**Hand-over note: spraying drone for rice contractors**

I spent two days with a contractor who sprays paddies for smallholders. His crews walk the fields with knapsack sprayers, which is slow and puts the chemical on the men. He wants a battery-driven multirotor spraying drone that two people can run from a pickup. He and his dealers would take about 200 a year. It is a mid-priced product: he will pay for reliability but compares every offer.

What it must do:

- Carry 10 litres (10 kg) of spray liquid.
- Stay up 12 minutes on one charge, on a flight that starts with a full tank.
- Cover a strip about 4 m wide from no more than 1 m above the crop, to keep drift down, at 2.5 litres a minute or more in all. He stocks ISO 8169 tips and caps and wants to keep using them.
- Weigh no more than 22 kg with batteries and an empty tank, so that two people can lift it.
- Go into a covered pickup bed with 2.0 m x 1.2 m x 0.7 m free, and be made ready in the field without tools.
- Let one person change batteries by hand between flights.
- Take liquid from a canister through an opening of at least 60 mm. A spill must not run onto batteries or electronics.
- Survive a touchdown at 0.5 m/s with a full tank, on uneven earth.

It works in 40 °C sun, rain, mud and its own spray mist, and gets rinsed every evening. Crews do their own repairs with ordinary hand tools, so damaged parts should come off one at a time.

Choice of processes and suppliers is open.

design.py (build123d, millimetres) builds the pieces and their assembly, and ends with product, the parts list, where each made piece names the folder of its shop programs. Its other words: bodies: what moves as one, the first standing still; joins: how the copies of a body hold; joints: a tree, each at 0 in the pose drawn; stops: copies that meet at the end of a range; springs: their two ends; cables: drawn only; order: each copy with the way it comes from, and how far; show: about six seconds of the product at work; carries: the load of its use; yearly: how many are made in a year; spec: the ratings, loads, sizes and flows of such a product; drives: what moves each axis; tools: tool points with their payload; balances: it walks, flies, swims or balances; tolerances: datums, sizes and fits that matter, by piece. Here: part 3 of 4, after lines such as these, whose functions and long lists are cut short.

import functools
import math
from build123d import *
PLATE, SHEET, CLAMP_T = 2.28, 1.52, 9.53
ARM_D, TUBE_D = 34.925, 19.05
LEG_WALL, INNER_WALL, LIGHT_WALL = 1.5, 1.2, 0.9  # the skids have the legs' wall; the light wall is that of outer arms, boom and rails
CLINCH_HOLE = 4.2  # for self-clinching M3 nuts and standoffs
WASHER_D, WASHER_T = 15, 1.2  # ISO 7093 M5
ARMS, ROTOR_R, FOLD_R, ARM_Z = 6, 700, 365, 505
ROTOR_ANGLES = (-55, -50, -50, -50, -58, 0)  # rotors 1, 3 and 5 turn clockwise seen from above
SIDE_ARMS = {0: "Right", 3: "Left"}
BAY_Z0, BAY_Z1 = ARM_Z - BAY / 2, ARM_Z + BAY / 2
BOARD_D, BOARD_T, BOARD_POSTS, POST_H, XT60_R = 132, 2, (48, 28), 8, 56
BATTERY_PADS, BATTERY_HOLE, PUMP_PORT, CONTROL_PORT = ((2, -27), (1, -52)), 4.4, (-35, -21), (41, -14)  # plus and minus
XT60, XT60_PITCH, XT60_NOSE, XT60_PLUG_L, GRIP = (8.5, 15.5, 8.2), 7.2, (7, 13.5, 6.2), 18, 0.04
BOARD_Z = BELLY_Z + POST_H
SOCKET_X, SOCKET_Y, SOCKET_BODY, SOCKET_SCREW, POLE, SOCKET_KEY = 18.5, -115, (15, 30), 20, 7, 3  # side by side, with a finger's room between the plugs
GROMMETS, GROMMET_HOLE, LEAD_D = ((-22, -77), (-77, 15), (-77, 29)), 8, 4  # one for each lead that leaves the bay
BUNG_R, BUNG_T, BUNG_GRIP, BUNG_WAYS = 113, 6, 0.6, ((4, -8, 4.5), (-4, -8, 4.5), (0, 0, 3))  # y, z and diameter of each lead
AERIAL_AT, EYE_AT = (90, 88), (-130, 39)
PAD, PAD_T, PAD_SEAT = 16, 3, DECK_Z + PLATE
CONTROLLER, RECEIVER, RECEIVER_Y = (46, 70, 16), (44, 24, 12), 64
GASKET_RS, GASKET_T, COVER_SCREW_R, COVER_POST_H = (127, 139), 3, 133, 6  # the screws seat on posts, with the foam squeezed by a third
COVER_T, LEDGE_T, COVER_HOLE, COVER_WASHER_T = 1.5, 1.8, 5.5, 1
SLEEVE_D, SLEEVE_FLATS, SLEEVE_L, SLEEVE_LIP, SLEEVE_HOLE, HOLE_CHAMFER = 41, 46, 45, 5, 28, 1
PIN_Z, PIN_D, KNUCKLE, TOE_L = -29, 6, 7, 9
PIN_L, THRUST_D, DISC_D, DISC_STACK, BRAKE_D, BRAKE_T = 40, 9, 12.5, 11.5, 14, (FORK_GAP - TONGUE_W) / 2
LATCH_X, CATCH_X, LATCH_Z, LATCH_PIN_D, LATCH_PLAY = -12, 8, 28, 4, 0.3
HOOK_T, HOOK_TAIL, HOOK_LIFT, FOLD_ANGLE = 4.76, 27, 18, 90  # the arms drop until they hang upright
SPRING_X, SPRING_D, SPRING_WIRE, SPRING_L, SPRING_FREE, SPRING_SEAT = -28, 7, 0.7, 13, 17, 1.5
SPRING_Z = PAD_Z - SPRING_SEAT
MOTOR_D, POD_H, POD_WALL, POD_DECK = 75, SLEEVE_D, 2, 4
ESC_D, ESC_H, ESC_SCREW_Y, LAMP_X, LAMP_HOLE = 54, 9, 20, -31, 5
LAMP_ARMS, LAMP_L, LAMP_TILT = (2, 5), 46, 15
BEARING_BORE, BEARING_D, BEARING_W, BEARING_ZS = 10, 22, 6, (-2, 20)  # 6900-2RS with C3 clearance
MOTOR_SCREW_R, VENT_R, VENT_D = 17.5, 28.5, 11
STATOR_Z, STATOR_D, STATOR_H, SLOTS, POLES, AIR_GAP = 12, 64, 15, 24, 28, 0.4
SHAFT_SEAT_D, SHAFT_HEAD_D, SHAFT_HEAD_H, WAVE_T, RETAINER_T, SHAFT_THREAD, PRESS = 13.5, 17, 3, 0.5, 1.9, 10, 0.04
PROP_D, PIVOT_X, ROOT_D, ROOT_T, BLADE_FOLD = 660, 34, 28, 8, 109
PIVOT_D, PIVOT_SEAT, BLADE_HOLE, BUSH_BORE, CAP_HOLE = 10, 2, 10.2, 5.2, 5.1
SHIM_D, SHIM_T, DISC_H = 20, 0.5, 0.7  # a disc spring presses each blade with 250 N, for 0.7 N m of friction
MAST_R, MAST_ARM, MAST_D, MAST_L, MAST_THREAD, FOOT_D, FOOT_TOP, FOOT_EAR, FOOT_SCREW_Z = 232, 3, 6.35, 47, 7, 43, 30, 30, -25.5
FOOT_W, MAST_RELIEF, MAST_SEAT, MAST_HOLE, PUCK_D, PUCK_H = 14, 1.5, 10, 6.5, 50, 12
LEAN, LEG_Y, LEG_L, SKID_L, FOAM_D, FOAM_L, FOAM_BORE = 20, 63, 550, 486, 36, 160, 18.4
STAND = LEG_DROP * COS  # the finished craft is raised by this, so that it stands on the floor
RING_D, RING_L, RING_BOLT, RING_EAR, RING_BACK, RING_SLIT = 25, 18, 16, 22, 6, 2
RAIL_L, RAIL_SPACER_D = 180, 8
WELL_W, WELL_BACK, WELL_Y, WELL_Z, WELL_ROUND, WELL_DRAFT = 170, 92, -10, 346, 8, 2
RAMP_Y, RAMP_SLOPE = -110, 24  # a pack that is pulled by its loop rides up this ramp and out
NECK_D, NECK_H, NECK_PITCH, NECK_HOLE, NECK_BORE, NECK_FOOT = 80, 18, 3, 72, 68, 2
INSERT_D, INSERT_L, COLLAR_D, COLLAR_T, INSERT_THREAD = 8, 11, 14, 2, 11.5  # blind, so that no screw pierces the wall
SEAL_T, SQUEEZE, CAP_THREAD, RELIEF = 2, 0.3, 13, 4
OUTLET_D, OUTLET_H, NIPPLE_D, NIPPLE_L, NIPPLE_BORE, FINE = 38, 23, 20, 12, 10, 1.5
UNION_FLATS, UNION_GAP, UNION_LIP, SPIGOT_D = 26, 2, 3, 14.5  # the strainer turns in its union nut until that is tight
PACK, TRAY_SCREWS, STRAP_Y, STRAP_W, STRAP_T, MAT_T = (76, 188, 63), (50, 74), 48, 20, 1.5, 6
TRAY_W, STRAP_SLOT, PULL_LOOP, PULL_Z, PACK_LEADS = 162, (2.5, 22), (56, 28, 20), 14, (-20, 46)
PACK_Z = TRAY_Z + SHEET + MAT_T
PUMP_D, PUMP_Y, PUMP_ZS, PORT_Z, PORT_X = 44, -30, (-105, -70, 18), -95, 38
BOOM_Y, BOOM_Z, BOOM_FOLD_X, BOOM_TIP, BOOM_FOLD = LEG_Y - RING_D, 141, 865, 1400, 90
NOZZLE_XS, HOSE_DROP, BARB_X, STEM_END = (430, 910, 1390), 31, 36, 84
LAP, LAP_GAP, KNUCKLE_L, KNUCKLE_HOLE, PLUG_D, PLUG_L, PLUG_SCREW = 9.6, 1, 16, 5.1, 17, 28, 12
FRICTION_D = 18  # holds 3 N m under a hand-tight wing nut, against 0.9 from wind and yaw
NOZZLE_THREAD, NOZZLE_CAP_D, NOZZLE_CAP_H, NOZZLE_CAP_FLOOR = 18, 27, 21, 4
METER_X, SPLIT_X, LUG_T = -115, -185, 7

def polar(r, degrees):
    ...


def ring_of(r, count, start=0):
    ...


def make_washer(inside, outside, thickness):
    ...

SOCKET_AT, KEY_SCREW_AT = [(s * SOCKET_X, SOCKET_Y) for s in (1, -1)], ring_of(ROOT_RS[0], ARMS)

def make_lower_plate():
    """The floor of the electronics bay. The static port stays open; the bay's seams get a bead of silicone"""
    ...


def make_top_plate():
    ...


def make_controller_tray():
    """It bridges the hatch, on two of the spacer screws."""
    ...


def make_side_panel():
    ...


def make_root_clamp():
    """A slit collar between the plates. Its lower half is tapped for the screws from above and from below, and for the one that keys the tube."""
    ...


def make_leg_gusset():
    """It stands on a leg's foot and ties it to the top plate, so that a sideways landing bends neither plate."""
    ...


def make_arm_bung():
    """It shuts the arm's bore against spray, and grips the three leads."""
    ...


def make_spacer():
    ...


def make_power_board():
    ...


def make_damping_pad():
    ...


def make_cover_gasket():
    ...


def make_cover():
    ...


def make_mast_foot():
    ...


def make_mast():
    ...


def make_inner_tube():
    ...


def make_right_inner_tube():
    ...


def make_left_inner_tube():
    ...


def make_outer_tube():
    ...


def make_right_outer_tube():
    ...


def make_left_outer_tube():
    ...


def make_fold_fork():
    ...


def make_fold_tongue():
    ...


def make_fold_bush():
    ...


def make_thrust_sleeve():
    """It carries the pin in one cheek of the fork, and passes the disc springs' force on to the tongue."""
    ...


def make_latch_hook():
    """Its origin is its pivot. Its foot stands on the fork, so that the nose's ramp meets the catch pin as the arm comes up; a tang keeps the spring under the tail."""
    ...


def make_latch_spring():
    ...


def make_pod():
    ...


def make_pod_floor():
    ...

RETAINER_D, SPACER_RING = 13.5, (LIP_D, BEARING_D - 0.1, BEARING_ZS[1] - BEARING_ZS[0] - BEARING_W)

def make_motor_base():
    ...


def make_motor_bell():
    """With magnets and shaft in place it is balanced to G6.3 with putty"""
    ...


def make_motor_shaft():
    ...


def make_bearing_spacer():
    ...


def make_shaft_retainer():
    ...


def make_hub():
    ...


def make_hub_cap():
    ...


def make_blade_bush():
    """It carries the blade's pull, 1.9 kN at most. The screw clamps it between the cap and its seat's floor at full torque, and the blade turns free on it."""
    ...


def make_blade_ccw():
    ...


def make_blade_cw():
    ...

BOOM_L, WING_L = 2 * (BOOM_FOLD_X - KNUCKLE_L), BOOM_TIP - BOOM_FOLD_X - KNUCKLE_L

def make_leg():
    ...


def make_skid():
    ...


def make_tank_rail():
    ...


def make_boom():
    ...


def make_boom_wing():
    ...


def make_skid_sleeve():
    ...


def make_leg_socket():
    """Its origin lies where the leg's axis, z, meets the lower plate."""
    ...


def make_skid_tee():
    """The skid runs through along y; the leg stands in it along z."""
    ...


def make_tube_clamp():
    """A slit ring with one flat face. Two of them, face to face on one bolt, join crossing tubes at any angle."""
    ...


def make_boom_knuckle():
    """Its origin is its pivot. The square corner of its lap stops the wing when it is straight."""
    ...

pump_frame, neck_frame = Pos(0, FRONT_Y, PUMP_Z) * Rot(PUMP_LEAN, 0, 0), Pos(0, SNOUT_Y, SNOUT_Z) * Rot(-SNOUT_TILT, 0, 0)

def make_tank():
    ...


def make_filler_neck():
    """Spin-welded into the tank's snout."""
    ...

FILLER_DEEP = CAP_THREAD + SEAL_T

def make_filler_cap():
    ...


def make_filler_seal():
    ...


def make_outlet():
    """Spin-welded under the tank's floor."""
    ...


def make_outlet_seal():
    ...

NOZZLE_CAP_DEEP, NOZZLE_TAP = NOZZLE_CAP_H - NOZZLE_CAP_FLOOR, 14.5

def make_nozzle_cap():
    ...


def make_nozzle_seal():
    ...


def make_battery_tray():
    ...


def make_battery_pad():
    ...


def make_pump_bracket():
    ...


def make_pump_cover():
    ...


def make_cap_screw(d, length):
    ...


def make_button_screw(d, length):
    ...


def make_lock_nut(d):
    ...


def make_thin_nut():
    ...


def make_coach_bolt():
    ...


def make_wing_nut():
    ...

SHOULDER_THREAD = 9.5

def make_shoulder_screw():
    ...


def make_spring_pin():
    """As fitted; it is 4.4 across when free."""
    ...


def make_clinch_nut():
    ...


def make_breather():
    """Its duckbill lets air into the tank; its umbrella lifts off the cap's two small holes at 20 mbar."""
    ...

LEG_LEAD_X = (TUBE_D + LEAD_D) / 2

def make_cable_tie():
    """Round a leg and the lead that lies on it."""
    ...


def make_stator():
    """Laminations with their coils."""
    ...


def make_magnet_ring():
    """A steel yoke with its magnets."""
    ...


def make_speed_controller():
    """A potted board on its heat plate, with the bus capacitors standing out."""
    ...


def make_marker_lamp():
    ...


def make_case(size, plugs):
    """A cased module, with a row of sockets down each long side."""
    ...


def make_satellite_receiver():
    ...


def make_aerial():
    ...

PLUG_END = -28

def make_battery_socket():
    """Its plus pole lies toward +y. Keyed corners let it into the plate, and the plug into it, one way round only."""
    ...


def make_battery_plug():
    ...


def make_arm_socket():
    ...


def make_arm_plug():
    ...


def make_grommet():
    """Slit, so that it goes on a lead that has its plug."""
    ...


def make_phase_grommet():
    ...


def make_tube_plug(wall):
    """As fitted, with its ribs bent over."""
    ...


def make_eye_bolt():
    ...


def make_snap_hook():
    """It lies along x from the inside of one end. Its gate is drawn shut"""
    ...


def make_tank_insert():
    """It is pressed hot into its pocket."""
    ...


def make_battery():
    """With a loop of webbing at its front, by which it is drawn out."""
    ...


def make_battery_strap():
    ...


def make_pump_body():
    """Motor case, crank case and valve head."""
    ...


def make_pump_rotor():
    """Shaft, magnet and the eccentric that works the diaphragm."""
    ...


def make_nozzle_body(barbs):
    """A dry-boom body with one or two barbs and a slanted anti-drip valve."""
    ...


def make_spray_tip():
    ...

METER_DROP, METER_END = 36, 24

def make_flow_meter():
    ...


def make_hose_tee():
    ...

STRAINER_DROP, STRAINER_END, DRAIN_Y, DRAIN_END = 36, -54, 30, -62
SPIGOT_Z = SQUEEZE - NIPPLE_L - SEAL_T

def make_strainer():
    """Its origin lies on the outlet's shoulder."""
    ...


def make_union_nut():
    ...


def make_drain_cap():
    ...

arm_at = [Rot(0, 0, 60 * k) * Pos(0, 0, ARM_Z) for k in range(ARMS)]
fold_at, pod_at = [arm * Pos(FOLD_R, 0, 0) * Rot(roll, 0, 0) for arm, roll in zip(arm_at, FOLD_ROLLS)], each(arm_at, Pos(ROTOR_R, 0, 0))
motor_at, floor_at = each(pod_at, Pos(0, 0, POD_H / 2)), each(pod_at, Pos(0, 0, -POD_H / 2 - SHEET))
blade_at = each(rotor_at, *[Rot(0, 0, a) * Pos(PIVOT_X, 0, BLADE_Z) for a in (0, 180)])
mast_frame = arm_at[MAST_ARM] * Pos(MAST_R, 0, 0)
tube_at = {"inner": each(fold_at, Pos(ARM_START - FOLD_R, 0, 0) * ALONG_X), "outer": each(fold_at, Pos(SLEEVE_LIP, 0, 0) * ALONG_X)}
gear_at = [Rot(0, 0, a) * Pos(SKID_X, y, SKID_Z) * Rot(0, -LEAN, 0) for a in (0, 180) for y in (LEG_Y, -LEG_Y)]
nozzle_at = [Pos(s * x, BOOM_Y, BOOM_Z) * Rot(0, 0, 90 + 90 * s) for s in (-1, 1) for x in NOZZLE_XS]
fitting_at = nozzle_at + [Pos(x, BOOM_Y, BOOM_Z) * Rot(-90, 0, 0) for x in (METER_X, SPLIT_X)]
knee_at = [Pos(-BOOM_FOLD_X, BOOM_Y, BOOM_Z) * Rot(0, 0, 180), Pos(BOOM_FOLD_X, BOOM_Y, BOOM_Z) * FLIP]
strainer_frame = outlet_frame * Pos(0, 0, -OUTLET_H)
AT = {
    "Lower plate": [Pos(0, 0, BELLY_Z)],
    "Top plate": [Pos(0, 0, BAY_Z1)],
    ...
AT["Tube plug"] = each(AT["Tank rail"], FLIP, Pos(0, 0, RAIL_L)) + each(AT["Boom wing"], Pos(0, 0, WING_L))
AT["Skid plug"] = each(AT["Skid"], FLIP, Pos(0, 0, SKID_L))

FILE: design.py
def copies(name, piece):
    return [Pos(0, 0, STAND) * place * piece for place in AT[name]]


if __name__ == "__main__":
    assembly = Compound(children=[
        *copies("Lower plate", make_lower_plate()),  # Lower plate
        *copies("Top plate", make_top_plate()),  # Top plate
        *copies("Cover standoff", make_washer(3, CLINCH_HOLE, COVER_POST_H)),  # Cover standoff
        *copies("Controller tray", make_controller_tray()),  # Controller tray
        *copies("Side panel", make_side_panel()),  # Side panel
        *copies("Root clamp", make_root_clamp()),  # Root clamp
        *copies("Root bolt", make_cap_screw(4, 35)),  # Root bolt
        *copies("Root screw", make_button_screw(4, 10)),  # Root screw
        *copies("Root key screw", make_button_screw(4, 12)),  # Root key screw
        *copies("Arm bung", make_arm_bung()),  # Arm bung
        *copies("Spacer", make_spacer()),  # Spacer
        *copies("Spacer screw", make_button_screw(3, 10)),  # Spacer screw
        *copies("Board standoff", make_washer(3, CLINCH_HOLE, POST_H)),  # Board standoff
        *copies("Power board", make_power_board()),  # Power board
        *copies("Arm socket", make_arm_socket()),  # Arm socket
        *copies("Arm plug", make_arm_plug()),  # Arm plug
        *copies("Board screw", make_button_screw(3, 8)),  # Board screw
        *copies("Battery socket", make_battery_socket()),  # Battery socket
        *copies("Battery plug", make_battery_plug()),  # Battery plug
        *copies("Socket screw", make_button_screw(3, 6)),  # Socket screw
        *copies("Grommet", make_grommet()),  # Grommet
        *copies("Aerial", make_aerial()),  # Aerial
        *copies("Aerial nut", make_thin_nut()),  # Aerial nut
        *copies("Eye bolt", make_eye_bolt()),  # Eye bolt
        *copies("Eye nut", make_lock_nut(4)),  # Eye nut
        *copies("Snap hook", make_snap_hook()),  # Snap hook
        *copies("Damping pad", make_damping_pad()),  # Damping pad
        *copies("Flight controller", make_case(CONTROLLER, 6)),  # Flight controller
        *copies("Radio receiver", make_case(RECEIVER, 1)),  # Radio receiver
        *copies("Cover gasket", make_cover_gasket()),  # Cover gasket
        *copies("Cover", make_cover()),  # Cover
        *copies("Cover washer", make_washer(3.2, 10, COVER_WASHER_T)),  # Cover washer
        *copies("Cover screw", make_button_screw(3, 6)),  # Cover screw
        *copies("Mast foot", make_mast_foot()),  # Mast foot
        *copies("Mast screw", make_cap_screw(3, 14)),  # Mast screw
        *copies("Mast", make_mast()),  # Mast
        *copies("Satellite receiver", make_satellite_receiver()),  # Satellite receiver
        *copies("Inner tube", make_inner_tube()),  # Inner tube
        *copies("Right inner tube", make_right_inner_tube()),  # Right inner tube
        *copies("Left inner tube", make_left_inner_tube()),  # Left inner tube
        *copies("Outer tube", make_outer_tube()),  # Outer tube
        *copies("Right outer tube", make_right_outer_tube()),  # Right outer tube
        *copies("Left outer tube", make_left_outer_tube()),  # Left outer tube
        *copies("Fold fork", make_fold_fork()),  # Fold fork
        *copies("Fold tongue", make_fold_tongue()),  # Fold tongue
        *copies("Fold bush", make_fold_bush()),  # Fold bush
        *copies("Fold washer", make_washer(6.2, BRAKE_D, BRAKE_T)),  # Fold washer
        *copies("Thrust sleeve", make_thrust_sleeve()),  # Thrust sleeve
        *copies("Disc springs", make_washer(6.2, DISC_D, DISC_STACK)),  # Disc springs
        *copies("Fold pin", make_shoulder_screw()),  # Fold pin
        *copies("Fold nut", make_lock_nut(5)),  # Fold nut
        *copies("Sleeve screw", make_button_screw(4, 8)),  # Sleeve screw
        *copies("Latch pin", make_spring_pin()),  # Latch pin
        *copies("Latch hook", make_latch_hook()),  # Latch hook
        *copies("Latch spring", make_latch_spring()),  # Latch spring
        *copies("Pod", make_pod()),  # Pod
        *copies("Pod screw", make_cap_screw(4, 14)),  # Pod screw
        *copies("Pod key screw", make_button_screw(4, 8)),  # Pod key screw
        *copies("Pod floor", make_pod_floor()),  # Pod floor
        *copies("Floor screw", make_button_screw(3, 8)),  # Floor screw
        *copies("Speed controller", make_speed_controller()),  # Speed controller
        *copies("Controller screw", make_button_screw(3, 6)),  # Controller screw
        *copies("Marker lamp", make_marker_lamp()),  # Marker lamp
        *copies("Motor base", make_motor_base()),  # Motor base
        *copies("Motor screw", make_cap_screw(4, 10)),  # Motor screw
        *copies("Phase grommet", make_phase_grommet()),  # Phase grommet
        *copies("Stator", make_stator()),  # Stator
        *copies("Bearing outer ring", make_washer(13.9, BEARING_D, BEARING_W)),  # Bearing outer ring
        *copies("Bearing inner ring", make_washer(BEARING_BORE, 13.84, BEARING_W)),  # Bearing inner ring
        *copies("Bearing spacer", make_bearing_spacer()),  # Bearing spacer
        *copies("Wave washer", make_washer(10.2, RETAINER_D, WAVE_T)),  # Wave washer
        *copies("Motor shaft", make_motor_shaft()),  # Motor shaft
        *copies("Motor bell", make_motor_bell()),  # Motor bell
        *copies("Magnet ring", make_magnet_ring()),  # Magnet ring
        *copies("Shaft retainer", make_shaft_retainer()),  # Shaft retainer
        *copies("Shaft screw", make_button_screw(4, 10)),  # Shaft screw
        *copies("Hub", make_hub()),  # Hub
        *copies("Hub screw", make_cap_screw(3, 10)),  # Hub screw
        *copies("Blade CW", make_blade_cw()),  # Blade CW
        *copies("Blade CCW", make_blade_ccw()),  # Blade CCW
        *copies("Blade bush", make_blade_bush()),  # Blade bush
        *copies("Blade washer", make_washer(BLADE_HOLE, SHIM_D, SHIM_T)),  # Blade washer
        *copies("Blade spring", make_washer(BLADE_HOLE, SHIM_D, DISC_H)),  # Blade spring
        *copies("Hub cap", make_hub_cap()),  # Hub cap
        *copies("Blade screw", make_button_screw(5, 22)),  # Blade screw
        *copies("Leg socket", make_leg_socket()),  # Leg socket
        *copies("Leg gusset", make_leg_gusset()),  # Leg gusset
        *copies("Leg screw", make_button_screw(5, 20)),  # Leg screw
        *copies("Gusset bolt", make_cap_screw(5, 60)),  # Gusset bolt
        *copies("Leg", make_leg()),  # Leg
        *copies("Leg bolt", make_button_screw(4, 30)),  # Leg bolt
        *copies("Leg nut", make_lock_nut(4)),  # Leg nut
        *copies("Skid tee", make_skid_tee()),  # Skid tee
        *copies("Tee bolt", make_button_screw(4, 35)),  # Tee bolt
        *copies("Tee nut", make_lock_nut(4)),  # Tee nut
        *copies("Skid", make_skid()),  # Skid
        *copies("Skid sleeve", make_skid_sleeve()),  # Skid sleeve
        *copies("Tube clamp", make_tube_clamp()),  # Tube clamp
        *copies("Cross bolt", make_cap_screw(5, 45)),  # Cross bolt
        *copies("Cross nut", make_lock_nut(5)),  # Cross nut
        *copies("Fitting screw", make_cap_screw(5, 25)),  # Fitting screw
        *copies("Tank rail", make_tank_rail()),  # Tank rail
        *copies("Tank", make_tank()),  # Tank
        *copies("Tank insert", make_tank_insert()),  # Tank insert
        *copies("Rail spacer", make_washer(5.3, RAIL_SPACER_D, TUBE_D)),  # Rail spacer
        *copies("Rail washer", make_washer(5.3, WASHER_D, WASHER_T)),  # Rail washer
        *copies("Rail screw", make_button_screw(5, 30)),  # Rail screw
        *copies("Tank screw", make_button_screw(5, 12)),  # Tank screw
        *copies("Filler neck", make_filler_neck()),  # Filler neck
        *copies("Filler seal", make_filler_seal()),  # Filler seal
        *copies("Filler cap", make_filler_cap()),  # Filler cap
        *copies("Breather", make_breather()),  # Breather
        *copies("Outlet", make_outlet()),  # Outlet
        *copies("Outlet seal", make_outlet_seal()),  # Outlet seal
        *copies("Strainer", make_strainer()),  # Strainer
        *copies("Union nut", make_union_nut()),  # Union nut

        *copies("Drain cap", make_drain_cap()),  # Drain cap
        *copies("Battery tray", make_battery_tray()),  # Battery tray
        *copies("Battery pad", make_battery_pad()),  # Battery pad
        *copies("Battery", make_battery()),  # Battery
        *copies("Battery strap", make_battery_strap()),  # Battery strap
        *copies("Pump bracket", make_pump_bracket()),  # Pump bracket
        *copies("Clinch nut", make_clinch_nut()),  # Clinch nut
        *copies("Pump", make_pump_body()),  # Pump
        *copies("Pump rotor", make_pump_rotor()),  # Pump rotor
        *copies("Pump screw", make_button_screw(3, 6)),  # Pump screw
        *copies("Pump cover", make_pump_cover()),  # Pump cover
        *copies("Pump cover screw", make_button_screw(3, 6)),  # Pump cover screw
        *copies("Boom", make_boom()),  # Boom
        *copies("Boom wing", make_boom_wing()),  # Boom wing
        *copies("Boom knuckle", make_boom_knuckle()),  # Boom knuckle
        *copies("Knuckle screw", make_button_screw(4, 12)),  # Knuckle screw
        *copies("Friction washer", make_washer(5.3, FRICTION_D, LAP_GAP)),  # Friction washer
        *copies("Knuckle washer", make_washer(5.3, WASHER_D, WASHER_T)),  # Knuckle washer
        *copies("Knuckle bolt", make_coach_bolt()),  # Knuckle bolt
        *copies("Wing nut", make_wing_nut()),  # Wing nut
        *copies("Nozzle body", make_nozzle_body(2)),  # Nozzle body
        *copies("End nozzle body", make_nozzle_body(1)),  # End nozzle body
        *copies("Nozzle seal", make_nozzle_seal()),  # Nozzle seal
        *copies("Spray tip", make_spray_tip()),  # Spray tip
        *copies("Nozzle cap", make_nozzle_cap()),  # Nozzle cap
        *copies("Flow meter", make_flow_meter()),  # Flow meter
        *copies("Hose tee", make_hose_tee()),  # Hose tee
        *copies("Cable tie", make_cable_tie()),  # Cable tie
        *copies("Tube plug", make_tube_plug(LIGHT_WALL)),  # Tube plug
        *copies("Skid plug", make_tube_plug(LEG_WALL)),  # Skid plug
    ])


# ---------------------------------------------------------------- product
def named(name, *numbers):
    """The copies of a piece, all or by their numbers."""
    return [f"{name}-{n}" for n in numbers or range(1, len(AT[name]) + 1)]


def share(name, k, parts=ARMS):
    """The numbers of the copies that fall to arm k."""
    count = len(AT[name]) // parts
    return range(k * count + 1, (k + 1) * count + 1)


def on_arm(k, *names):
    return [copy for name in names for copy in named(name, *share(name, k))]


def point(frame, *p):
    return [round(v, 3) for v in (frame * Pos(*p)).position]


def way(frame, *v):
    return [round(c, 6) + 0.0 for c in (frame * Pos(*v)).position - frame.position]


def blade(k, n):
    return f"Blade {'CCW' if k % 2 else 'CW'}-{k // 2 * 2 + n + 1}"


def arm_tube(k, part):
    """The inner or outer tube of arm k."""
    return f"{SIDE_ARMS[k]} {part} tube-1" if k in SIDE_ARMS else f"{part.title()} tube-{k - k // 3}"


def made(material, finish, **more):
    return {"material": material, "finish": finish, **more}


def thread(male, d, pitch, start, end):
    return {"male": male, "d": d, "pitch": pitch, "from": list(start), "to": list(end)}


def unit(name, finish, grams, *threads, **more):
    return {"bought": name, "finish": finish, "grams": grams, **({"threads": list(threads)} if threads else {}), **more}


ALU, BLACK, RED, BRIGHT = "aluminium 6061-T6", "#1d1d22 anodised aluminium", "#d8402a anodised aluminium", "aluminium"
ACETAL, NYLON, FKM = "acetal (POM)", "PA6-GF30", "rubber FKM"
MADE = {
    **{name: made(ALU, BLACK) for name in ("Top plate", "Controller tray", "Mast foot", "Inner tube", "Outer tube", "Fold fork", "Fold tongue", "Pod", "Pod floor", "Motor base", "Motor bell", "Hub", "Hub cap",
                                           "Leg socket", "Leg", "Skid", "Tube clamp", "Tank rail", "Battery tray", "Boom knuckle")},
    **{f"{side} {part} tube": made(ALU, BLACK) for side in SIDE_ARMS.values() for part in tube_at},
    **{name: made(ALU, RED) for name in ("Lower plate", "Side panel", "Root clamp", "Spacer", "Leg gusset")},
    **{name: made(ALU, BRIGHT) for name in ("Boom", "Boom wing", "Bearing spacer")},
    **{name: made("foam", "black foam") for name in ("Damping pad", "Battery pad", "Skid sleeve", "Cover gasket", "Arm bung")},
    **{name: made(FKM, "black rubber") for name in ("Filler seal", "Outlet seal", "Nozzle seal")},
    **{name: made(NYLON, "#26262b plastic") for name in ("Blade CW", "Blade CCW", "Skid tee")},
    "Mast": made("aluminium 7075-T6", BLACK, threads=[thread(True, 5, 0.8, (0, 0, MAST_L + MAST_THREAD), (0, 0, MAST_L + MAST_RELIEF))]),
    "Power board": made("FR4", "green"),
    "Cover": made("ASA", "#ece8de plastic"),
    **{name: made("phosphor bronze", "bronze") for name in ("Fold bush", "Thrust sleeve")},
    "Latch hook": made("aluminium 7075-T6", BLACK),
    "Latch spring": made("stainless steel 304", "stainless steel"),
    **{name: made("stainless steel 303", "stainless steel") for name in ("Motor shaft", "Blade bush")},
    "Shaft retainer": made("stainless steel 304", "stainless steel"),
    **{name: made("HDPE", "#e6d6a8 plastic") for name in ("Tank", "Filler neck")},
    "Filler cap": made(ACETAL, "black plastic"),
    "Outlet": made("HDPE", "black plastic"),
    "Nozzle cap": made(ACETAL, "#17a673 plastic"),
    "Pump bracket": made("aluminium 5052-H32", BLACK),
    "Pump cover": made("ASA", "#f0c419 plastic"),
}
MADE["Filler neck"]["threads"] = [thread(True, NECK_D, NECK_PITCH, (0, 0, NECK_H), (0, 0, NECK_FOOT + RELIEF))]
MADE["Filler cap"]["threads"] = [thread(False, NECK_D, NECK_PITCH, (0, 0, 0), (0, 0, FILLER_DEEP - RELIEF))]
MADE["Outlet"]["threads"] = [thread(True, NIPPLE_D, FINE, (0, 0, -OUTLET_H - NIPPLE_L), (0, 0, -OUTLET_H - 3))]

STAINLESS = made("stainless steel 304", "stainless steel")  # screws in metal threads go in with thread-locker
STANDARD = {
    "ISO4762 M4x35": ("Root bolt",), "ISO4762 M3x14": ("Mast screw",), "ISO4762 M4x14": ("Pod screw",), "ISO4762 M4x10": ("Motor screw",), "ISO4762 M3x10": ("Hub screw",),
    "ISO4762 M5x45": ("Cross bolt",), "ISO4762 M5x25": ("Fitting screw",), "ISO4762 M5x60": ("Gusset bolt",), "DIN315 M5": ("Wing nut",),
    "ISO7380 M3x6": ("Controller screw", "Pump screw", "Pump cover screw", "Cover screw", "Socket screw"), "ISO7380 M3x8": ("Board screw", "Floor screw"),
    "ISO7380 M3x10": ("Spacer screw",), "ISO7380 M4x8": ("Sleeve screw", "Pod key screw"), "ISO7380 M4x10": ("Shaft screw", "Root screw"), "ISO7380 M4x12": ("Knuckle screw", "Root key screw"),
    "ISO7380 M4x30": ("Leg bolt",), "ISO7380 M4x35": ("Tee bolt",),
    "ISO7380 M5x12": ("Tank screw",), "ISO7380 M5x20": ("Leg screw",), "ISO7380 M5x22": ("Blade screw",), "ISO7380 M5x30": ("Rail screw",),
    "ISO10511 M4": ("Eye nut", "Leg nut", "Tee nut"), "ISO7040 M5": ("Fold nut", "Cross nut"), "ISO4035 M6": ("Aerial nut",),
    "CLINCH M3": ("Clinch nut",), "STANDOFF M3x6": ("Cover standoff",), "STANDOFF M3x8": ("Board standoff",),
    "BEARING 6900": ("Bearing outer ring", "Bearing inner ring"),
}
MOTOR, PUMP = "frameless outrunner motor 6415, 150 rpm/V, 48 V 2300 W", "diaphragm pump with brushless motor 48 V 60 W, 5 L/min, 3.5 bar, built-in relief valve"
STRAINER = "line strainer 50 mesh with M20 x 1.5 union nut"
LUG_THREAD = thread(False, 5, 0.8, (0, RING_D / 2, -RING_BOLT), (0, RING_D / 2 + LUG_T, -RING_BOLT))
CAP_END = thread(True, NOZZLE_THREAD, FINE, (0, 0, -STEM_END), (0, 0, NOZZLE_TAP - STEM_END))
BOUGHT = {
    "Stator": unit(MOTOR, "copper", 215),
    "Magnet ring": unit(MOTOR, "steel", 90),
    "Wave washer": unit("wave spring washer 10.2 x 13.5, 1 high when free, stainless", "stainless steel", 0.2),
    "Speed controller": unit("potted field-oriented speed controller 12S 80 A", "#20402c plastic", 62, *[thread(False, 3, 0.5, (0, s * ESC_SCREW_Y, 0), (0, s * ESC_SCREW_Y, 7)) for s in (1, -1)]),
    "Marker lamp": unit("LED marker lamp 5 V 0.5 W with push-in rubber stem", "#5fb59a plastic", 5, material="silicone"),
    "Fold pin": unit("shoulder screw ISO 7379 6 x 40 M5, stainless A2-70", "stainless steel", 12, thread(True, 5, 0.8, (0, 0, -PIN_L), (0, 0, -PIN_L - SHOULDER_THREAD))),
    "Fold washer": unit("friction washer 6.2 x 14 x 0.5, rubber-bonded fibre", "#4a4038 plastic", 0.1),
    "Disc springs": unit("stack of sixteen disc springs DIN 2093 A 12.5 x 6.2 x 0.7 in four nests of four, 12.4 high when free, stainless", "stainless steel", 8),
    "Blade spring": unit("disc spring DIN 2093 C 20 x 10.2 x 0.5, 1.15 high when free, stainless", "stainless steel", 0.9),
    "Blade washer": unit("shim washer 10.2 x 20 x 0.5, stainless", "stainless steel", 0.9),
    # It has a nylon locking patch, so that the wing nut keeps its setting
    "Knuckle bolt": unit("square-neck bolt DIN 603 M5 x 30, stainless", "stainless steel", 6.5, thread(True, 5, 0.8, (0, 0, -14), (0, 0, -30))),
    "Latch pin": unit("coiled spring pin ISO 8750 4 x 16, stainless", "stainless steel", 0.9),
    "Rail spacer": unit("round spacer 5.3 x 8 x 19, aluminium", BRIGHT, 1.5),
    **dict.fromkeys(("Rail washer", "Knuckle washer"), unit("large washer ISO 7093 M5, stainless", "stainless steel", 1.5)),
    "Friction washer": unit("friction washer 5.3 x 18 x 1, rubber-bonded fibre", "#4a4038 plastic", 0.4),
    "Cable tie": unit("cable tie 3.6 mm, weatherproof nylon", "black plastic", 0.5, flexible=True),
    "Breather": unit("push-in two-way breather valve for a 6 mm hole, duckbill and umbrella, opens outward at 20 mbar", "black rubber", 0.8, material=FKM),
    "Flight controller": unit("flight controller 5 V 3 W with gyros, accelerometers and barometer", "dark grey plastic", 60),
    "Radio receiver": unit("radio receiver 2.4 GHz 5 V 0.5 W", "black plastic", 15),
    "Satellite receiver": unit("satellite receiver with compass 5 V 0.4 W", "#b9bcc0 plastic", 28, thread(False, 5, 0.8, (0, 0, 0), (0, 0, MAST_THREAD + 1))),
    "Aerial": unit("whip aerial 2.4 GHz with M6 bulkhead stud", "black plastic", 10, thread(True, 6, 1, (0, 0, 0), (0, 0, PLATE + 8))),
    "Battery": unit("lithium-polymer pack 6S 22.2 V 16 Ah 25C with protection board, built-in 300 A 70 V DC fuse, thermistor and pull loop", "#26282e plastic", 1960),
    "Battery strap": unit("hook-and-loop battery strap 20 mm", "black fabric", 12, material="fabric", flexible=True),
    "Battery socket": unit("QS8 panel socket 110 A, 300 A in bursts", "#e0b422 plastic", 20, *[thread(False, 3, 0.5, (0, s * SOCKET_SCREW, 0), (0, s * SOCKET_SCREW, 5)) for s in (1, -1)]),
    "Battery plug": unit("QS8-S anti-spark plug 110 A, 300 A in bursts", "#e0b422 plastic", 20),
    "Arm socket": unit("XT60PW-F board socket 60 A", "#e0b422 plastic", 4),
    "Arm plug": unit("XT60 plug 60 A", "#e0b422 plastic", 4),
    "Grommet": unit("slit sealing grommet 4 x 8", "black rubber", 0.4, material="rubber EPDM"),
    "Phase grommet": unit("sleeve grommet 8 x 11", "black rubber", 0.5, material="rubber EPDM"),
    "Cover washer": unit("bonded sealing washer 3.2 x 10 x 1, stainless", "stainless steel", 0.4),
    "Tube plug": unit("ribbed plug for 19 mm tube", "black plastic", 1.5, material="LDPE"),
    "Skid plug": unit("ribbed plug for 19 x 1.5 mm tube", "black plastic", 1.5, material="LDPE"),
    "Eye bolt": unit("eye bolt M4 x 10, stainless", "stainless steel", 6, thread(True, 4, 0.7, (0, 0, 0), (0, 0, 10))),
    "Snap hook": unit("wire snap hook 60 x 14, stainless", "stainless steel", 2.2),
    "Tank insert": unit("blind heat-set insert M5 with collar, knurled, brass", "brass", 5.5, thread(False, 5, 0.8, (0, 0, COLLAR_T), (0, 0, COLLAR_T - INSERT_THREAD)), material="brass C360"),
    "Pump": unit(PUMP, "black plastic", 330),
    "Pump rotor": unit(PUMP, "stainless steel", 58, material="stainless steel 420"),
    "Flow meter": unit("pulse flow meter 5 V, 0.2 to 6 L/min", "black plastic", 30, LUG_THREAD),
    "Hose tee": unit("reducing hose tee 12 to 9 mm with union nuts and mounting lug", "black plastic", 10, LUG_THREAD),
    "Strainer": unit(STRAINER, "black plastic", 30, thread(True, 10, 1.5, (0, DRAIN_Y, DRAIN_END), (0, DRAIN_Y, DRAIN_END + 10))),
    "Union nut": unit(STRAINER, "black plastic", 6, thread(False, NIPPLE_D, FINE, (0, 0, -UNION_GAP), (0, 0, SPIGOT_Z - 1))),
    "Drain cap": unit("drain cap M10 with seal", "#17734f plastic", 2, thread(False, 10, 1.5, (0, 0, 8), (0, 0, 0))),
    "Nozzle body": unit("dry-boom nozzle body with anti-drip valve, two barbs with union nuts", "black plastic", 26, LUG_THREAD, CAP_END),
    "End nozzle body": unit("dry-boom nozzle body with anti-drip valve, one barb with union nut", "black plastic", 24, LUG_THREAD, CAP_END),
    "Spray tip": unit("flat-fan spray tip 110-015, ISO 8169", "#2fbf8a plastic", 1.5),
}

bodies = {"frame": ["Lower plate-1"]}
joints, stops, springs, drives = [], [], [], []
# Self-clinching parts are pressed in until the sheet flows into their grooves.
joins = [[copy, sheet, "press"] for name, sheet in (("Board standoff", "Lower plate-1"), ("Cover standoff", "Top plate-1"), ("Clinch nut", "Pump bracket-1")) for copy in named(name)]


def hinge(name, on, moves, frame, at, axis, **more):
    joints.append({"name": name, "type": "hinge", "on": on, "moves": moves, "at": point(frame, *at), "axis": way(frame, *axis), **more})


def stowed(k):
    """Hub across the arm and both blades laid back along it."""
    turn = (60 * k - ROTOR_ANGLES[k]) % 180 - 90
    first = 90 if (ROTOR_ANGLES[k] - 60 * k + turn) % 360 == 90 else -90
    return {f"rotor {k + 1}": turn * (1 if k % 2 else -1), f"blade {k + 1}a": first, f"blade {k + 1}b": -first}


for k in range(ARMS):
    n = k + 1
    arm, latch, rotor = f"arm {n}", f"latch {n}", f"rotor {n}"
    pivot_pin, catch_pin = on_arm(k, "Latch pin")
    hook, fork, tongue, hub = on_arm(k, "Latch hook", "Fold fork", "Fold tongue", "Hub")
    inner, outer = arm_tube(k, "inner"), arm_tube(k, "outer")
    bodies[arm] = on_arm(k, "Fold tongue", "Fold bush", "Pod", "Pod screw", "Pod key screw", "Pod floor", "Floor screw", "Speed controller", "Controller screw", "Motor base", "Motor screw", "Phase grommet",
                         "Stator", "Bearing outer ring", "Bearing spacer") + [outer, catch_pin] + named("Sleeve screw", 4 * n - 1, 4 * n)
    bodies[latch] = [hook]
    bodies[rotor] = on_arm(k, "Motor shaft", "Motor bell", "Magnet ring", "Bearing inner ring", "Wave washer", "Shaft retainer", "Shaft screw", "Hub", "Hub screw", "Blade bush", "Blade washer",
                           "Blade spring", "Hub cap", "Blade screw")
    hinge(latch, "frame", latch, fold_at[k], (LATCH_X, 0, LATCH_Z), (0, -1, 0), range=[0, HOOK_LIFT])
    hinge(f"fold {n}", "frame", arm, fold_at[k], (0, 0, PIN_Z), (0, 1, 0), range=[0, FOLD_ANGLE], after={latch: HOOK_LIFT, **stowed(k)}, holds_by=[hook, catch_pin])
    hinge(rotor, arm, rotor, motor_at[k], (0, 0, STATOR_Z), (0, 0, 1 if k % 2 else -1))
    # In loaded hover a rotor lifts 46 N at 3250 rpm and 1.5 N m; at its peak torque, 100 N at 4750 rpm.
    drives.append({"joint": rotor, "by": on_arm(k, "Stator", "Magnet ring"), "rated": 1.6, "peak": 3.2, "speed": 28500, "brake": False})
    stops += [{"joint": joint, "at": at, "between": [copy, fork]} for joint, copy, end in ((latch, hook, HOOK_LIFT), (f"fold {n}", tongue, FOLD_ANGLE)) for at in (0, end)]
    springs.append({"copy": f"Latch spring-{n}", "from": ["frame", point(fold_at[k], SPRING_X, 0, SPRING_Z)], "to": [latch, point(fold_at[k], SPRING_X, 0, SPRING_Z + SPRING_L)]})
    for m, letter in enumerate("ab"):
        name = f"blade {n}{letter}"
        bodies[name] = [blade(k, m)]
        hinge(name, rotor, name, blade_at[2 * k + m], (0, 0, 0), (0, 0, 1), range=[-BLADE_FOLD, BLADE_FOLD], holds_by=[f"Blade washer-{4 * k + 2 * m + 2}", blade(k, m)])
        stops += [{"joint": name, "at": s * BLADE_FOLD, "between": [blade(k, m), hub]} for s in (1, -1)]
    joins += [[clamp, inner, "clamp"] for clamp in on_arm(k, "Root clamp")] + [[f"Arm bung-{n}", inner, "press"], [f"Fold washer-{n}", fork, "glue"]]
    joins += [[inner, fork, "glue"], [outer, tongue, "glue"], [f"Fold bush-{n}", tongue, "press"], [pivot_pin, fork, "press"], [catch_pin, tongue, "press"],
              [f"Pod-{n}", outer, "clamp"], [f"Stator-{n}", f"Motor base-{n}", "glue"], [f"Magnet ring-{n}", f"Motor bell-{n}", "glue"], [f"Motor shaft-{n}", f"Motor bell-{n}", "press"],
              [f"Phase grommet-{n}", f"Motor base-{n}", "press"]]
    joins += [[ring, f"Motor base-{n}", "press"] for ring in on_arm(k, "Bearing outer ring")]
    joins += [[ring, f"Motor shaft-{n}", "press"] for ring in on_arm(k, "Bearing inner ring")]  # a push fit, which the wave washer can shift
for n, k in enumerate(LAMP_ARMS, 1):
    bodies[f"arm {k + 1}"].append(f"Marker lamp-{n}")
    joins.append([f"Marker lamp-{n}", f"Pod floor-{k + 1}", "press"])

NOZZLE_BODIES = ["Nozzle body-1", "Nozzle body-2", "End nozzle body-1", "Nozzle body-3", "Nozzle body-4", "End nozzle body-2"]
WINGS = ("left wing", "right wing")
for k, wing in enumerate(WINGS):
    inner, outer = named("Boom knuckle", 2 * k + 1, 2 * k + 2)
    bodies[wing] = [outer, f"Boom wing-{k + 1}", f"Knuckle screw-{2 * k + 2}", f"Tube plug-{5 + k}"]
    for n in (3 * k + 2, 3 * k + 3):
        bodies[wing] += [NOZZLE_BODIES[n - 1], f"Tube clamp-{12 + n}"] + [f"{name}-{n}" for name in ("Fitting screw", "Nozzle seal", "Spray tip", "Nozzle cap")]
    hinge(wing, "frame", wing, knee_at[k], (0, 0, 0), (0, 0, -1), range=[0, BOOM_FOLD], holds_by=[f"Friction washer-{k + 1}", outer])
    stops += [{"joint": wing, "at": at, "between": [outer, inner]} for at in (0, BOOM_FOLD)]
    joins += [[inner, "Boom-1", "glue"], [outer, f"Boom wing-{k + 1}", "glue"]]
bodies[WINGS[1]] += ["Knuckle bolt-2", "Knuckle washer-2", "Wing nut-2"]  # on this side the bolt's neck lies in the wing's knuckle

bodies["pump rotor"], bodies["filler cap"] = ["Pump rotor-1"], ["Filler cap-1", "Filler seal-1", "Breather-1"]
hinge("pump", "frame", "pump rotor", pump_frame, (0, PUMP_Y, 0), (0, 0, 1))
drives.append({"joint": "pump", "by": ["Pump-1", "Pump rotor-1"], "rated": 0.15, "peak": 0.4, "speed": 18000, "brake": False})
joints.append({"name": "filler cap", "type": "screw", "on": "frame", "moves": "filler cap", "at": point(neck_frame, 0, 0, 0), "axis": way(neck_frame, 0, 0, 1), "pitch": NECK_PITCH, "range": [0, 1800], "comes_out": True})

CLAMPED = ["Leg-1", "Leg-2", "Leg-3", "Leg-4", "Leg-1", "Leg-4", "Tank rail-1", "Tank rail-1", "Tank rail-2", "Tank rail-2", "Boom-1", "Boom-1",
           "Boom-1", "Boom wing-1", "Boom wing-1", "Boom-1", "Boom wing-2", "Boom wing-2", "Boom-1", "Boom-1"]
joins += [[clamp, held, "clamp"] for clamp, held in zip(named("Tube clamp"), CLAMPED)]
joins += [[plug, held, "press"] for plug, held in zip(named("Tube plug") + named("Skid plug"), named("Tank rail", 1, 1, 2, 2) + named("Boom wing") + named("Skid", 1, 1, 2, 2))]
joins += [["Filler neck-1", "Tank-1", "weld"], ["Outlet-1", "Tank-1", "weld"], ["Filler seal-1", "Filler cap-1", "press"], ["Breather-1", "Filler cap-1", "press"]]
joins += [["Mast foot-1", arm_tube(MAST_ARM, "inner"), "clamp"], ["Mast-1", "Mast foot-1", "glue"], ["Battery pad-1", "Battery tray-1", "glue"], ["Snap hook-1", "Eye bolt-1", "linked"]]
joins += [[f"Skid sleeve-{n}", f"Skid-{(n + 1) // 2}", "press"] for n in range(1, 5)]
joins += [[insert, "Tank-1", "press"] for insert in named("Tank insert")]
joins += [[socket, "Power board-1", "solder"] for socket in named("Arm socket")]
joins += [[plug, socket, "press"] for kind in ("Arm", "Battery") for plug, socket in zip(named(f"{kind} plug"), named(f"{kind} socket"))]  # held by sprung contacts and pulled by hand
joins += [[pad, other, "glue"] for n, pad in enumerate(named("Damping pad")) for other in ("Controller tray-1", "Flight controller-1" if n < 4 else "Radio receiver-1")]
joins += [[strap, other, "tie"] for strap in named("Battery strap") for other in ("Battery-1", "Battery-2", "Battery tray-1")]  # closed by hook and loop
joins += [[tie, leg, "tie"] for tie, leg in zip(named("Cable tie"), named("Leg", 2, 2, 4, 4))]


# ---------------------------------------------------------------- order of assembly
ABOVE, BELOW = (0, 0, 1), (0, 0, -1)


def put(name, side, travel, *numbers):
    """Steps that bring copies in from that side of their own place; those that come the same way go in together."""
    steps = {}
    for n in numbers or range(1, len(AT[name]) + 1):
        steps.setdefault(tuple(way(AT[name][n - 1], *side)), []).append(f"{name}-{n}")
    return [{"put": those, "from": list(side), "travel": travel} for side, those in steps.items()]


def first(copy):
    return [{"put": [copy]}]


def group(name, steps):
    return [{"group": name, "steps": steps}]


def bring(name, side, travel):
    return [{"put": [f"@{name}"], "from": list(side), "travel": travel}]


def arm_steps(k):
    n, out = k + 1, way(arm_at[k], 1, 0, 0)

    def fit(name, side, travel):
        return put(name, side, travel, *share(name, k))

    def bearing(number):
        return [{"put": [f"Bearing outer ring-{number}", f"Bearing inner ring-{number}"], "from": list(BELOW), "travel": 35}]

    inner, outer = arm_tube(k, "inner"), arm_tube(k, "outer")
    lamp = put("Marker lamp", BELOW, 8, LAMP_ARMS.index(k) + 1) if k in LAMP_ARMS else []
    foot = put("Mast foot", BELOW, 150) + put("Mast screw", ABOVE, 16) if k == MAST_ARM else []
    # The upper bearing drops into the base while that is warmed to 100 C, so that it doesn't score the lower seat.
    # The shaft goes into the upper bearing while a tube backs its inner ring through the open bore. The lower bearing follows under a punch
    # that bears on both its rings, with an anvil on the shaft's head and the base held by its rim.
    return (group(f"bell {n}", first(f"Motor bell-{n}") + fit("Magnet ring", BELOW, 30) + fit("Motor shaft", ABOVE, 45))
            + group(f"motor {n}", first(f"Motor base-{n}") + bearing(2 * n) + fit("Phase grommet", ABOVE, 12) + fit("Stator", ABOVE, 25) + fit("Wave washer", ABOVE, 8)
                    + bring(f"bell {n}", ABOVE, 40) + fit("Bearing spacer", BELOW, 25) + bearing(2 * n - 1) + fit("Shaft retainer", BELOW, 5) + fit("Shaft screw", ABOVE, 12))
            + group(f"floor {n}", first(f"Pod floor-{n}") + fit("Speed controller", ABOVE, 5) + fit("Controller screw", ABOVE, 8) + lamp)
            + group(f"pod {n}", first(f"Pod-{n}") + bring(f"motor {n}", ABOVE, 12) + fit("Motor screw", ABOVE, 50) + bring(f"floor {n}", BELOW, 30) + fit("Floor screw", ABOVE, 10))
            + group(f"outer arm {n}", first(f"Fold tongue-{n}") + fit("Fold bush", ABOVE, 25) + put("Latch pin", ABOVE, 20, 2 * n) + [{"put": [outer], "from": out, "travel": 45}]
                    + put("Sleeve screw", ABOVE, 10, 4 * n - 1, 4 * n) + bring(f"pod {n}", out, 45) + fit("Pod key screw", ABOVE, 10) + fit("Pod screw", ABOVE, 20))
            + group(f"whole arm {n}", first(inner) + foot + fit("Arm bung", BELOW, 25) + fit("Fold fork", (1, 0, 0), 45) + put("Sleeve screw", ABOVE, 10, 4 * n - 3, 4 * n - 2)
                    + fit("Fold washer", (1, 0, 0), 16) + bring(f"outer arm {n}", out, 25) + fit("Thrust sleeve", ABOVE, 10) + fit("Disc springs", ABOVE, 5)
                    + fit("Fold pin", ABOVE, 52) + fit("Fold nut", ABOVE, 12) + fit("Latch spring", ABOVE, 15) + fit("Latch hook", (0, 1, 0), 20)
                    + put("Latch pin", ABOVE, 20, 2 * n - 1)))


def fitting_steps(n, body):
    """A nozzle or a fitting goes on its clamp."""
    steps = [{"put": [body], "from": way(fitting_at[n - 1], 0, 1, 0), "travel": 30}] + put("Fitting screw", ABOVE, 28, n)
    if n > len(nozzle_at):
        return steps
    return group(f"tip {n}", first(f"Nozzle cap-{n}") + put("Spray tip", ABOVE, 32, n) + put("Nozzle seal", ABOVE, 20, n)), steps + bring(f"tip {n}", BELOW, 18)


def slide_on(number, side, travel):
    return [{"put": [f"Tube clamp-{number}"], "from": list(side), "travel": travel}]


LEFT, RIGHT = (-1, 0, 0), (1, 0, 0)
order = [step for k in range(ARMS) for step in arm_steps(k)]
nozzle_steps = [fitting_steps(n, body) for n, body in enumerate(NOZZLE_BODIES, 1)]
order += [step for tip, _ in nozzle_steps for step in tip]
for k, side in enumerate((LEFT, RIGHT)):
    order += group(WINGS[k], first(f"Boom wing-{k + 1}") + slide_on(3 * k + 14, side, WING_L) + slide_on(3 * k + 15, side, 30) + nozzle_steps[3 * k + 1][1] + nozzle_steps[3 * k + 2][1]
                   + put("Boom knuckle", RIGHT, 32, 2 * k + 2) + put("Knuckle screw", ABOVE, 14, 2 * k + 2))
    order += group(f"rail {k + 1}", first(f"Tank rail-{k + 1}") + [step for n in (1, 2) for step in slide_on(6 + 2 * k + n, way(gear_at[2 * k + n - 1], 0, 3 - 2 * n, 0), 25)])
    order += group(f"skid {k + 1}", first(f"Skid-{k + 1}") + put("Skid tee", (0, 1, 0), 210, 2 * k + 1) + put("Skid tee", (0, -1, 0), 210, 2 * k + 2) + put("Tee bolt", ABOVE, 38, 4 * k + 1, 4 * k + 3)
                   + put("Tee nut", ABOVE, 10, 4 * k + 1, 4 * k + 3) + put("Skid sleeve", ABOVE, FOAM_L + 5, 2 * k + 1, 2 * k + 2))
order += group("boom", first("Boom-1") + [step for n in (19, 20, 12, 13) for step in slide_on(n, LEFT, BOOM_L / 2)] + [step for n in (11, 16) for step in slide_on(n, RIGHT, BOOM_L / 2)]
               + fitting_steps(7, "Flow meter-1") + fitting_steps(8, "Hose tee-1") + nozzle_steps[0][1] + nozzle_steps[3][1] + put("Boom knuckle", RIGHT, 32, 1, 3) + put("Knuckle screw", ABOVE, 14, 1, 3))
order += group("cap", first("Filler cap-1") + put("Filler seal", BELOW, 16) + put("Breather", ABOVE, 14))
order += group("strainer", [{"put": ["Strainer-1", "Union nut-1"]}] + put("Outlet seal", ABOVE, 16) + put("Drain cap", BELOW, 10))
order += group("bracket", first("Pump bracket-1") + put("Clinch nut", ABOVE, 4))
order += group("deck", first("Top plate-1") + put("Cover standoff", BELOW, 8))
order += group("pump", [{"put": ["Pump-1", "Pump rotor-1"]}])
order += group("tray", first("Battery tray-1") + put("Battery pad", ABOVE, 5) + [{"put": named("Battery strap"), "in_place": "threaded"}])
order += group("tank", first("Tank-1") + put("Tank insert", ABOVE, 14) + put("Filler neck", ABOVE, 5) + put("Outlet", BELOW, 5) + bring("tray", ABOVE, 45) + put("Tank screw", ABOVE, 45, 1, 2, 3, 4)
               + bring("cap", way(neck_frame, *ABOVE), 15) + bring("bracket", way(pump_frame, 0, -1, 0), 10) + put("Tank screw", ABOVE, 30, 5, 6, 7, 8)
               + bring("pump", way(pump_frame, 0, -1, 0), 30) + put("Pump screw", ABOVE, 60) + put("Pump cover", (0, -1, 0), 65) + put("Pump cover screw", ABOVE, 8))
order += group("board", first("Power board-1") + put("Arm socket", ABOVE, 5))
order += (first("Lower plate-1") + put("Board standoff", BELOW, 10) + bring("board", ABOVE, 10) + put("Board screw", ABOVE, 10) + put("Battery socket", ABOVE, 10) + put("Socket screw", ABOVE, 10)
          + put("Grommet", ABOVE, 8) + put("Aerial", BELOW, 14) + put("Aerial nut", ABOVE, 10) + put("Eye bolt", BELOW, 12) + put("Eye nut", ABOVE, 10) + put("Spacer", ABOVE, 10)
          + put("Spacer screw", ABOVE, 12, *range(1, 7)) + [{"put": named("Leg socket"), "from": list(BELOW), "travel": 10}] + put("Leg gusset", (0, 1, 0), 10) + put("Leg screw", ABOVE, 22)
          + put("Root clamp", (0, 1, 0), 10) + put("Root screw", ABOVE, 12)
          + [step for k in range(ARMS) for step in bring(f"whole arm {k + 1}", way(arm_at[k], *RIGHT), 60)] + put("Root key screw", ABOVE, 14) + put("Arm plug", RIGHT, 10) + put("Side panel", (0, 1, 0), 55)
          + bring("deck", ABOVE, 10) + put("Root bolt", ABOVE, 38) + put("Gusset bolt", ABOVE, 62) + put("Controller tray", ABOVE, 10) + put("Spacer screw", ABOVE, 12, *range(7, 13))
          + put("Damping pad", ABOVE, 5) + put("Flight controller", ABOVE, 5) + put("Radio receiver", ABOVE, 5) + put("Cover gasket", ABOVE, 25) + put("Cover", ABOVE, 60) + put("Cover washer", ABOVE, 5) + put("Cover screw", ABOVE, 10)
          + put("Mast", ABOVE, 12) + put("Satellite receiver", ABOVE, 10) + put("Leg", BELOW, 35) + put("Leg bolt", ABOVE, 38) + put("Leg nut", ABOVE, 12) + bring("tank", BELOW, 490)
          + [step for n, k in enumerate((0, 1, 2, 3, 0, 3), 1) for step in slide_on(n, way(gear_at[k], *BELOW), LEG_L)])
for k in (0, 1):
    order += [{"put": [f"@rail {k + 1}"], "path": [way(gear_at[2 * k], 0, 0, -60), [0, 0, -350]]}]
order += (put("Cross bolt", ABOVE, 48, 1, 2, 3, 4) + put("Cross nut", ABOVE, 8.5, 1, 2, 3, 4) + put("Rail spacer", ABOVE, 22) + put("Rail washer", ABOVE, 5) + put("Rail screw", ABOVE, 32)
          + bring("boom", BELOW, 250) + put("Cross bolt", ABOVE, 48, 5, 6) + put("Cross nut", ABOVE, 10, 5, 6) + bring("strainer", BELOW, 15)
          + [step for k in (0, 1) for step in bring(f"skid {k + 1}", way(gear_at[2 * k], *BELOW), 40)]
          + put("Tee bolt", ABOVE, 38, 2, 4, 6, 8) + put("Tee nut", ABOVE, 10, 2, 4, 6, 8)
          + put("Friction washer", BELOW, 5, 2) + put("Friction washer", ABOVE, 5, 1) + bring(WINGS[0], LEFT, 25) + bring(WINGS[1], RIGHT, 25)
          + put("Knuckle washer", ABOVE, 5) + put("Knuckle bolt", ABOVE, 32) + put("Wing nut", ABOVE, 14) + put("Tube plug", ABOVE, 12) + put("Skid plug", ABOVE, 12)
          + [{"put": [pack], "path": [[0, -20, 0], [0, *polar(40, 180 - RAMP_SLOPE)], [0, -270, 0]]} for pack in named("Battery")]
          + [{"put": named("Cable tie"), "in_place": "wound"}, {"put": named("Snap hook"), "in_place": "opened"}] + put("Battery plug", BELOW, 12)
          + put("Hub", ABOVE, 8) + put("Hub screw", ABOVE, 26) + put("Blade bush", ABOVE, 5) + put("Blade washer", BELOW, 14, *range(1, 25, 2)) + put("Blade CW", ABOVE, 25) + put("Blade CCW", ABOVE, 25)
          + put("Blade washer", ABOVE, 8, *range(2, 25, 2)) + put("Blade spring", ABOVE, 5) + put("Hub cap", ABOVE, 5) + put("Blade screw", ABOVE, 24))


# ---------------------------------------------------------------- cables and hoses
def sweep_through(*corners):
    """Points and directions along a chain of corners, each rounded as widely as its two legs allow."""
    corners = [Vector(*corner) for corner in corners]
    legs = [b - a for a, b in zip(corners, corners[1:])]
    room = [leg.length / (1 if k in (0, len(legs) - 1) else 2) for k, leg in enumerate(legs)]
    path = [(corners[0], legs[0])]
    for k, corner in enumerate(corners[1:-1]):
        reach = min(room[k], room[k + 1])
        path += [(corner - legs[k].normalized() * reach, legs[k]), (corner + legs[k + 1].normalized() * reach, legs[k + 1])]
    path.append((corners[-1], legs[-1]))
    return [(p, leg.normalized()) for (p, leg), (after, _) in zip(path, path[1:] + [(Vector(), None)]) if (after - p).length > 2]


def cable(d, finish, *runs):
    """Runs are (body, corners); from one run to the next the cable crosses a joint."""
    through = [[body, [round(v, 2) for v in p], [round(v, 4) for v in along]] for body, corners in runs for p, along in sweep_through(*corners)]
    return {"d": d, "finish": finish, "through": through}


def within(frame, *corners):
    return [point(frame, *corner) for corner in corners]


def snake(frame, start, end, y, z):
    """Corners of the waves in which a lead lies in an arm tube; they pay out the 35 mm that the fold takes."""
    return within(frame, *[(x, y + WAVE * (-1) ** n, z) for n, x in enumerate(range(start, end, WAVE_STEP))])


def arm_lead(k, d, finish, y, z, start, end):
    """From the centre through the bung, the tubes and the fold's conduit to the speed controller."""
    inner = [*start, *snake(arm_at[k], 152, 272, y, z), *within(fold_at[k], (-CONDUIT_L / 2 - 14, y, z), (-SLEEVE_L, y, z))]
    outer = [*within(fold_at[k], (SLEEVE_L, y, z), (CONDUIT_L / 2 + 14, y, z)), *snake(arm_at[k], 474, 620, y, z), *within(pod_at[k], (-60, y, z), (-34, y, z), end)]
    return cable(d, finish, ("frame", inner), (f"arm {k + 1}", outer))


def port(side, y):
    """A socket of the flight controller, and the corner in front of it."""
    return [(side * x, y, PORT_HEIGHT) for x in (CONTROLLER[0] / 2 - 2, 44)]


def loop(x0, x1, lowest, sag):
    """Corners of a hose that hangs between two nozzles."""
    step = math.copysign(30, x1 - x0)
    return [(x, BOOM_Y, z) for x, z in ((x0, HOSE_Z), (x0 + step, HOSE_Z), (lowest, HOSE_Z - sag), (x1 - step, HOSE_Z), (x1, HOSE_Z))]


def up_leg(leg, side):
    """Corners of a lead that climbs a leg, round the rail's clamp and through two ties."""
    return within(leg, (-8, 16 * side, 295), (16, 12 * side, 325), (16, 0, 390), (LEG_LEAD_X, 0, 410), (LEG_LEAD_X, 0, 495), (6, -16, 530))


PLUS, MINUS, SIGNAL, CONDUIT, HOSE, RIBBON = "#c8281e silicone", "black silicone", "#303238 plastic", "black plastic", "#e2a81e plastic", "#e6e05a plastic"
WAVE, WAVE_STEP, PORT_HEIGHT, HOSE_Z = 13, 24, PAD_SEAT + PAD_T + CONTROLLER[2] / 2, BOOM_Z - HOSE_DROP
BOARD_TOP, SOCKET_TOP, PLUG_Z, PACK_FRONT, ESC_TOP = BOARD_Z + BOARD_T, BAY_Z0 + 12, BAY_Z0 + PLUG_END, WELL_Y - PACK[1] / 2, ESC_H - POD_H / 2
ARM_PORTS = ((1, 5), (1, 25), (-1, 15), (-1, -5), (-1, -25), (1, -25))
CONDUIT_D, CONDUIT_L, CONDUIT_Z, PAIR_Y = 13, 150, -6.5, 2.3
PUMP_GROMMET, MAST_GROMMET, METER_GROMMET = GROMMETS

# Rails, all
#   44.4 V: two like 6S packs, each on a keyed QS8 anti-spark plug and 8 AWG leads; an 8 AWG link between the two sockets puts them in series.
#           80 A in loaded hover, 300 A for seconds at full thrust. A 300 A fuse inside each pack blows only on a dead short. Pulling either plug cuts everything.
#   44.4 V arm branches: 60 A fuses F3 to F8, so that a shorted arm stops its own rotor only.
#   44.4 V pump branch: 5 A fuse F1, 1.4 A.
#   5 V: step-down converter U1 behind 1 A fuse F2, 3 A at most, 0.8 A drawn.
# Loads
#   Rotors 1 to 6: a sensorless 80 A speed controller in each pod; 12 AWG pair from its XT60 plug (13 A in hover, 50 A peak), two-core throttle lead
#           from the flight controller, three phase leads up to the stator. No brakes or encoders.
#   Marker lamps: twin lead from the 5 V output of the speed controller above them.
#   Pump: its own built-in driver; three-core lead (plus, minus, speed) from J9.
#   Flight controller: four-core lead (5 V, minus, pack voltage, pump speed) from J10. It feeds and reads the satellite receiver,
#           the flow meter and the radio receiver, each by its own lead. A stick command stops the drives; on loss of radio it lands.
cables = []
# Packs to their plugs
for (socket_x, socket_y), side in zip(SOCKET_AT, (1, -1)):
    for finish, s in ((PLUS, 1), (MINUS, -1)):
        x, y, z = side * PACK[0] / 2 + PACK_LEADS[0] + s * POLE, socket_y + s * POLE, PACK_Z + PACK_LEADS[1]
        out, rise = socket_x + side * (52 - 9 * s * side), 432 - 4 * s
        cables.append(cable(6.5, finish, ("frame", [(x, PACK_FRONT, z), (x, -158 - 5 * s * side, z), (out + side * 16, -158 - 5 * s * side, z + 12), (out + side * 16, y, rise), (socket_x, y, rise), (socket_x, y, PLUG_Z)])))
# The right socket's minus to the left one's plus, and their other poles to the power board
right_plus, right_minus, left_plus, left_minus = [(x, y + s * POLE) for x, y in SOCKET_AT for s in (1, -1)]
cables += [cable(6.5, finish, ("frame", [(*start, SOCKET_TOP), (*start, z), *between, (*end, z), (*end, end_z)])) for finish, start, z, between, end, end_z in (
    (PLUS, right_minus, 513, [], left_plus, SOCKET_TOP), (PLUS, right_plus, 515, [(13, -66, 515)], BATTERY_PADS[0], BOARD_TOP), (MINUS, left_minus, 522, [(-16, -80, 522)], BATTERY_PADS[1], BOARD_TOP))]

# Each arm: supply pair, throttle lead, three phases and, where there is one, the lamp lead
for k, (side, y) in enumerate(ARM_PORTS):
    plug_z, body = BOARD_TOP + XT60[2] / 2 - ARM_Z, f"arm {k + 1}"
    plus, minus, throttle = (within(arm_at[k], (BUNG_R - 10, u, v), (BUNG_R + BUNG_T + 12, u, v)) for u, v, _ in BUNG_WAYS)
    for finish, s, bung in ((PLUS, 1, plus), (MINUS, -1, minus)):
        start = within(arm_at[k], (XT60_R + XT60[0] + XT60_PLUG_L, s * XT60_PITCH / 2, plug_z), (92, s * XT60_PITCH / 2, plug_z))
        cables.append(arm_lead(k, 4.5, finish, s * PAIR_Y, CONDUIT_Z - 1, start + bung, (-16, s * XT60_PITCH / 2, ESC_TOP + 2)))
    cables.append(arm_lead(k, 3, SIGNAL, 0, CONDUIT_Z + 2.5, port(side, y) + within(arm_at[k], (62, 0, 10), (84, 0, 0)) + throttle, (-10, 0, ESC_TOP + 1)))
    # A corrugated conduit sheathes the three leads across the fold; it is stiff enough to slide back into the tubes as the arm is raised.
    cables.append(cable(CONDUIT_D, CONDUIT, *[(part, within(fold_at[k], *[(s * x, 0, CONDUIT_Z) for x in (SLEEVE_L, CONDUIT_L / 2)[::s]])) for part, s in (("frame", -1), (body, 1))]))
    cables += [cable(3, MINUS, (body, within(pod_at[k], (4 * x, 23 + y, ESC_TOP), (4 * x, 23 + y, -3), (x, VENT_R + y, 8), (x, VENT_R + y, POD_H / 2 + STATOR_Z - 2.5)))) for x, y in ring_of(1.9, 3, 90)]
    if k in LAMP_ARMS:
        cables.append(cable(1.6, SIGNAL, (body, within(pod_at[k], (LAMP_X, 0, 2 - POD_H / 2), (LAMP_X, 0, -12), (-29, -12, -7), (-21, -16, -6), (-16, -18, ESC_TOP)))))
receiver_lead = [(2 - RECEIVER[0] / 2, RECEIVER_Y, PORT_HEIGHT - 2), (-44, RECEIVER_Y, PORT_HEIGHT), *port(-1, 25)[::-1]]
cables += [
    # Flight controller supply, radio receiver and its aerial
    cable(3.5, SIGNAL, ("frame", [(*CONTROL_PORT, BOARD_TOP), (*CONTROL_PORT, 510), *port(1, -15)[::-1]])),
    *(cable(1.5, finish, ("frame", [(x, y, z + rise) for x, y, z in receiver_lead])) for finish, rise in ((PLUS, -1.6), (MINUS, 0), (SIGNAL, 1.6))),
    cable(2, SIGNAL, ("frame", [(*AERIAL_AT, BAY_Z0 + 8), (*AERIAL_AT, 510), (53, 36, 515), (50, 40, PORT_HEIGHT), (38, RECEIVER_Y, PORT_HEIGHT - 2), (RECEIVER[0] / 2 - 2, RECEIVER_Y, PORT_HEIGHT - 2)])),
    # Satellite receiver, down its mast
    cable(LEAD_D, SIGNAL, ("frame", [*within(mast_frame, (PUCK_D / 2, 0, FOOT_TOP + MAST_L + 7), (42, 0, FOOT_TOP + MAST_L + 7), (42, 0, 45), (12, -25, 15), (-45, -21, -5), (-65, -14, -46)),
                                  (*MAST_GROMMET, 459), (*MAST_GROMMET, 505), (-50, 5, 515), *port(-1, 5)[::-1]])),
    # Flow meter, up a leg
    cable(LEAD_D, SIGNAL, ("frame", [(METER_X, BOOM_Y - METER_DROP, BOOM_Z + 10), (METER_X, BOOM_Y - METER_DROP, 180), (-150, 30, 185),
                                *up_leg(gear_at[3], 1), (-100, 84, 462), (METER_GROMMET[0], 60, 462),
                                (*METER_GROMMET, 462), (*METER_GROMMET, 510), (-50, -15, 512), *port(-1, -15)[::-1]])),
    # Pump, up a leg
    cable(LEAD_D, SIGNAL, ("frame", [*within(pump_frame, (20, -21, -45), (31, -18, -57), (31, -16, -88), (75, 25, -92)), *up_leg(gear_at[1], -1),
                                  (90, -86, 463), (PUMP_GROMMET[0] + 30, -84, 463), (*PUMP_GROMMET, 463), (*PUMP_GROMMET, 505), (*PUMP_PORT, 512), (*PUMP_PORT, BOARD_TOP)])),
]

# The liquid runs from the strainer through pump, flow meter and tee to each side's three nozzles: 2.9 litres a minute at 2 bar.
line_y, strainer_z = BOOM_Y - METER_DROP, strainer_frame.position.Z - STRAINER_DROP
inlet, outlet = (within(pump_frame, (s * PORT_X, PUMP_Y, PORT_Z), (s * (PORT_X + 42), PUMP_Y, PORT_Z)) for s in (1, -1))
inner_x, middle_x, end_x = NOZZLE_XS
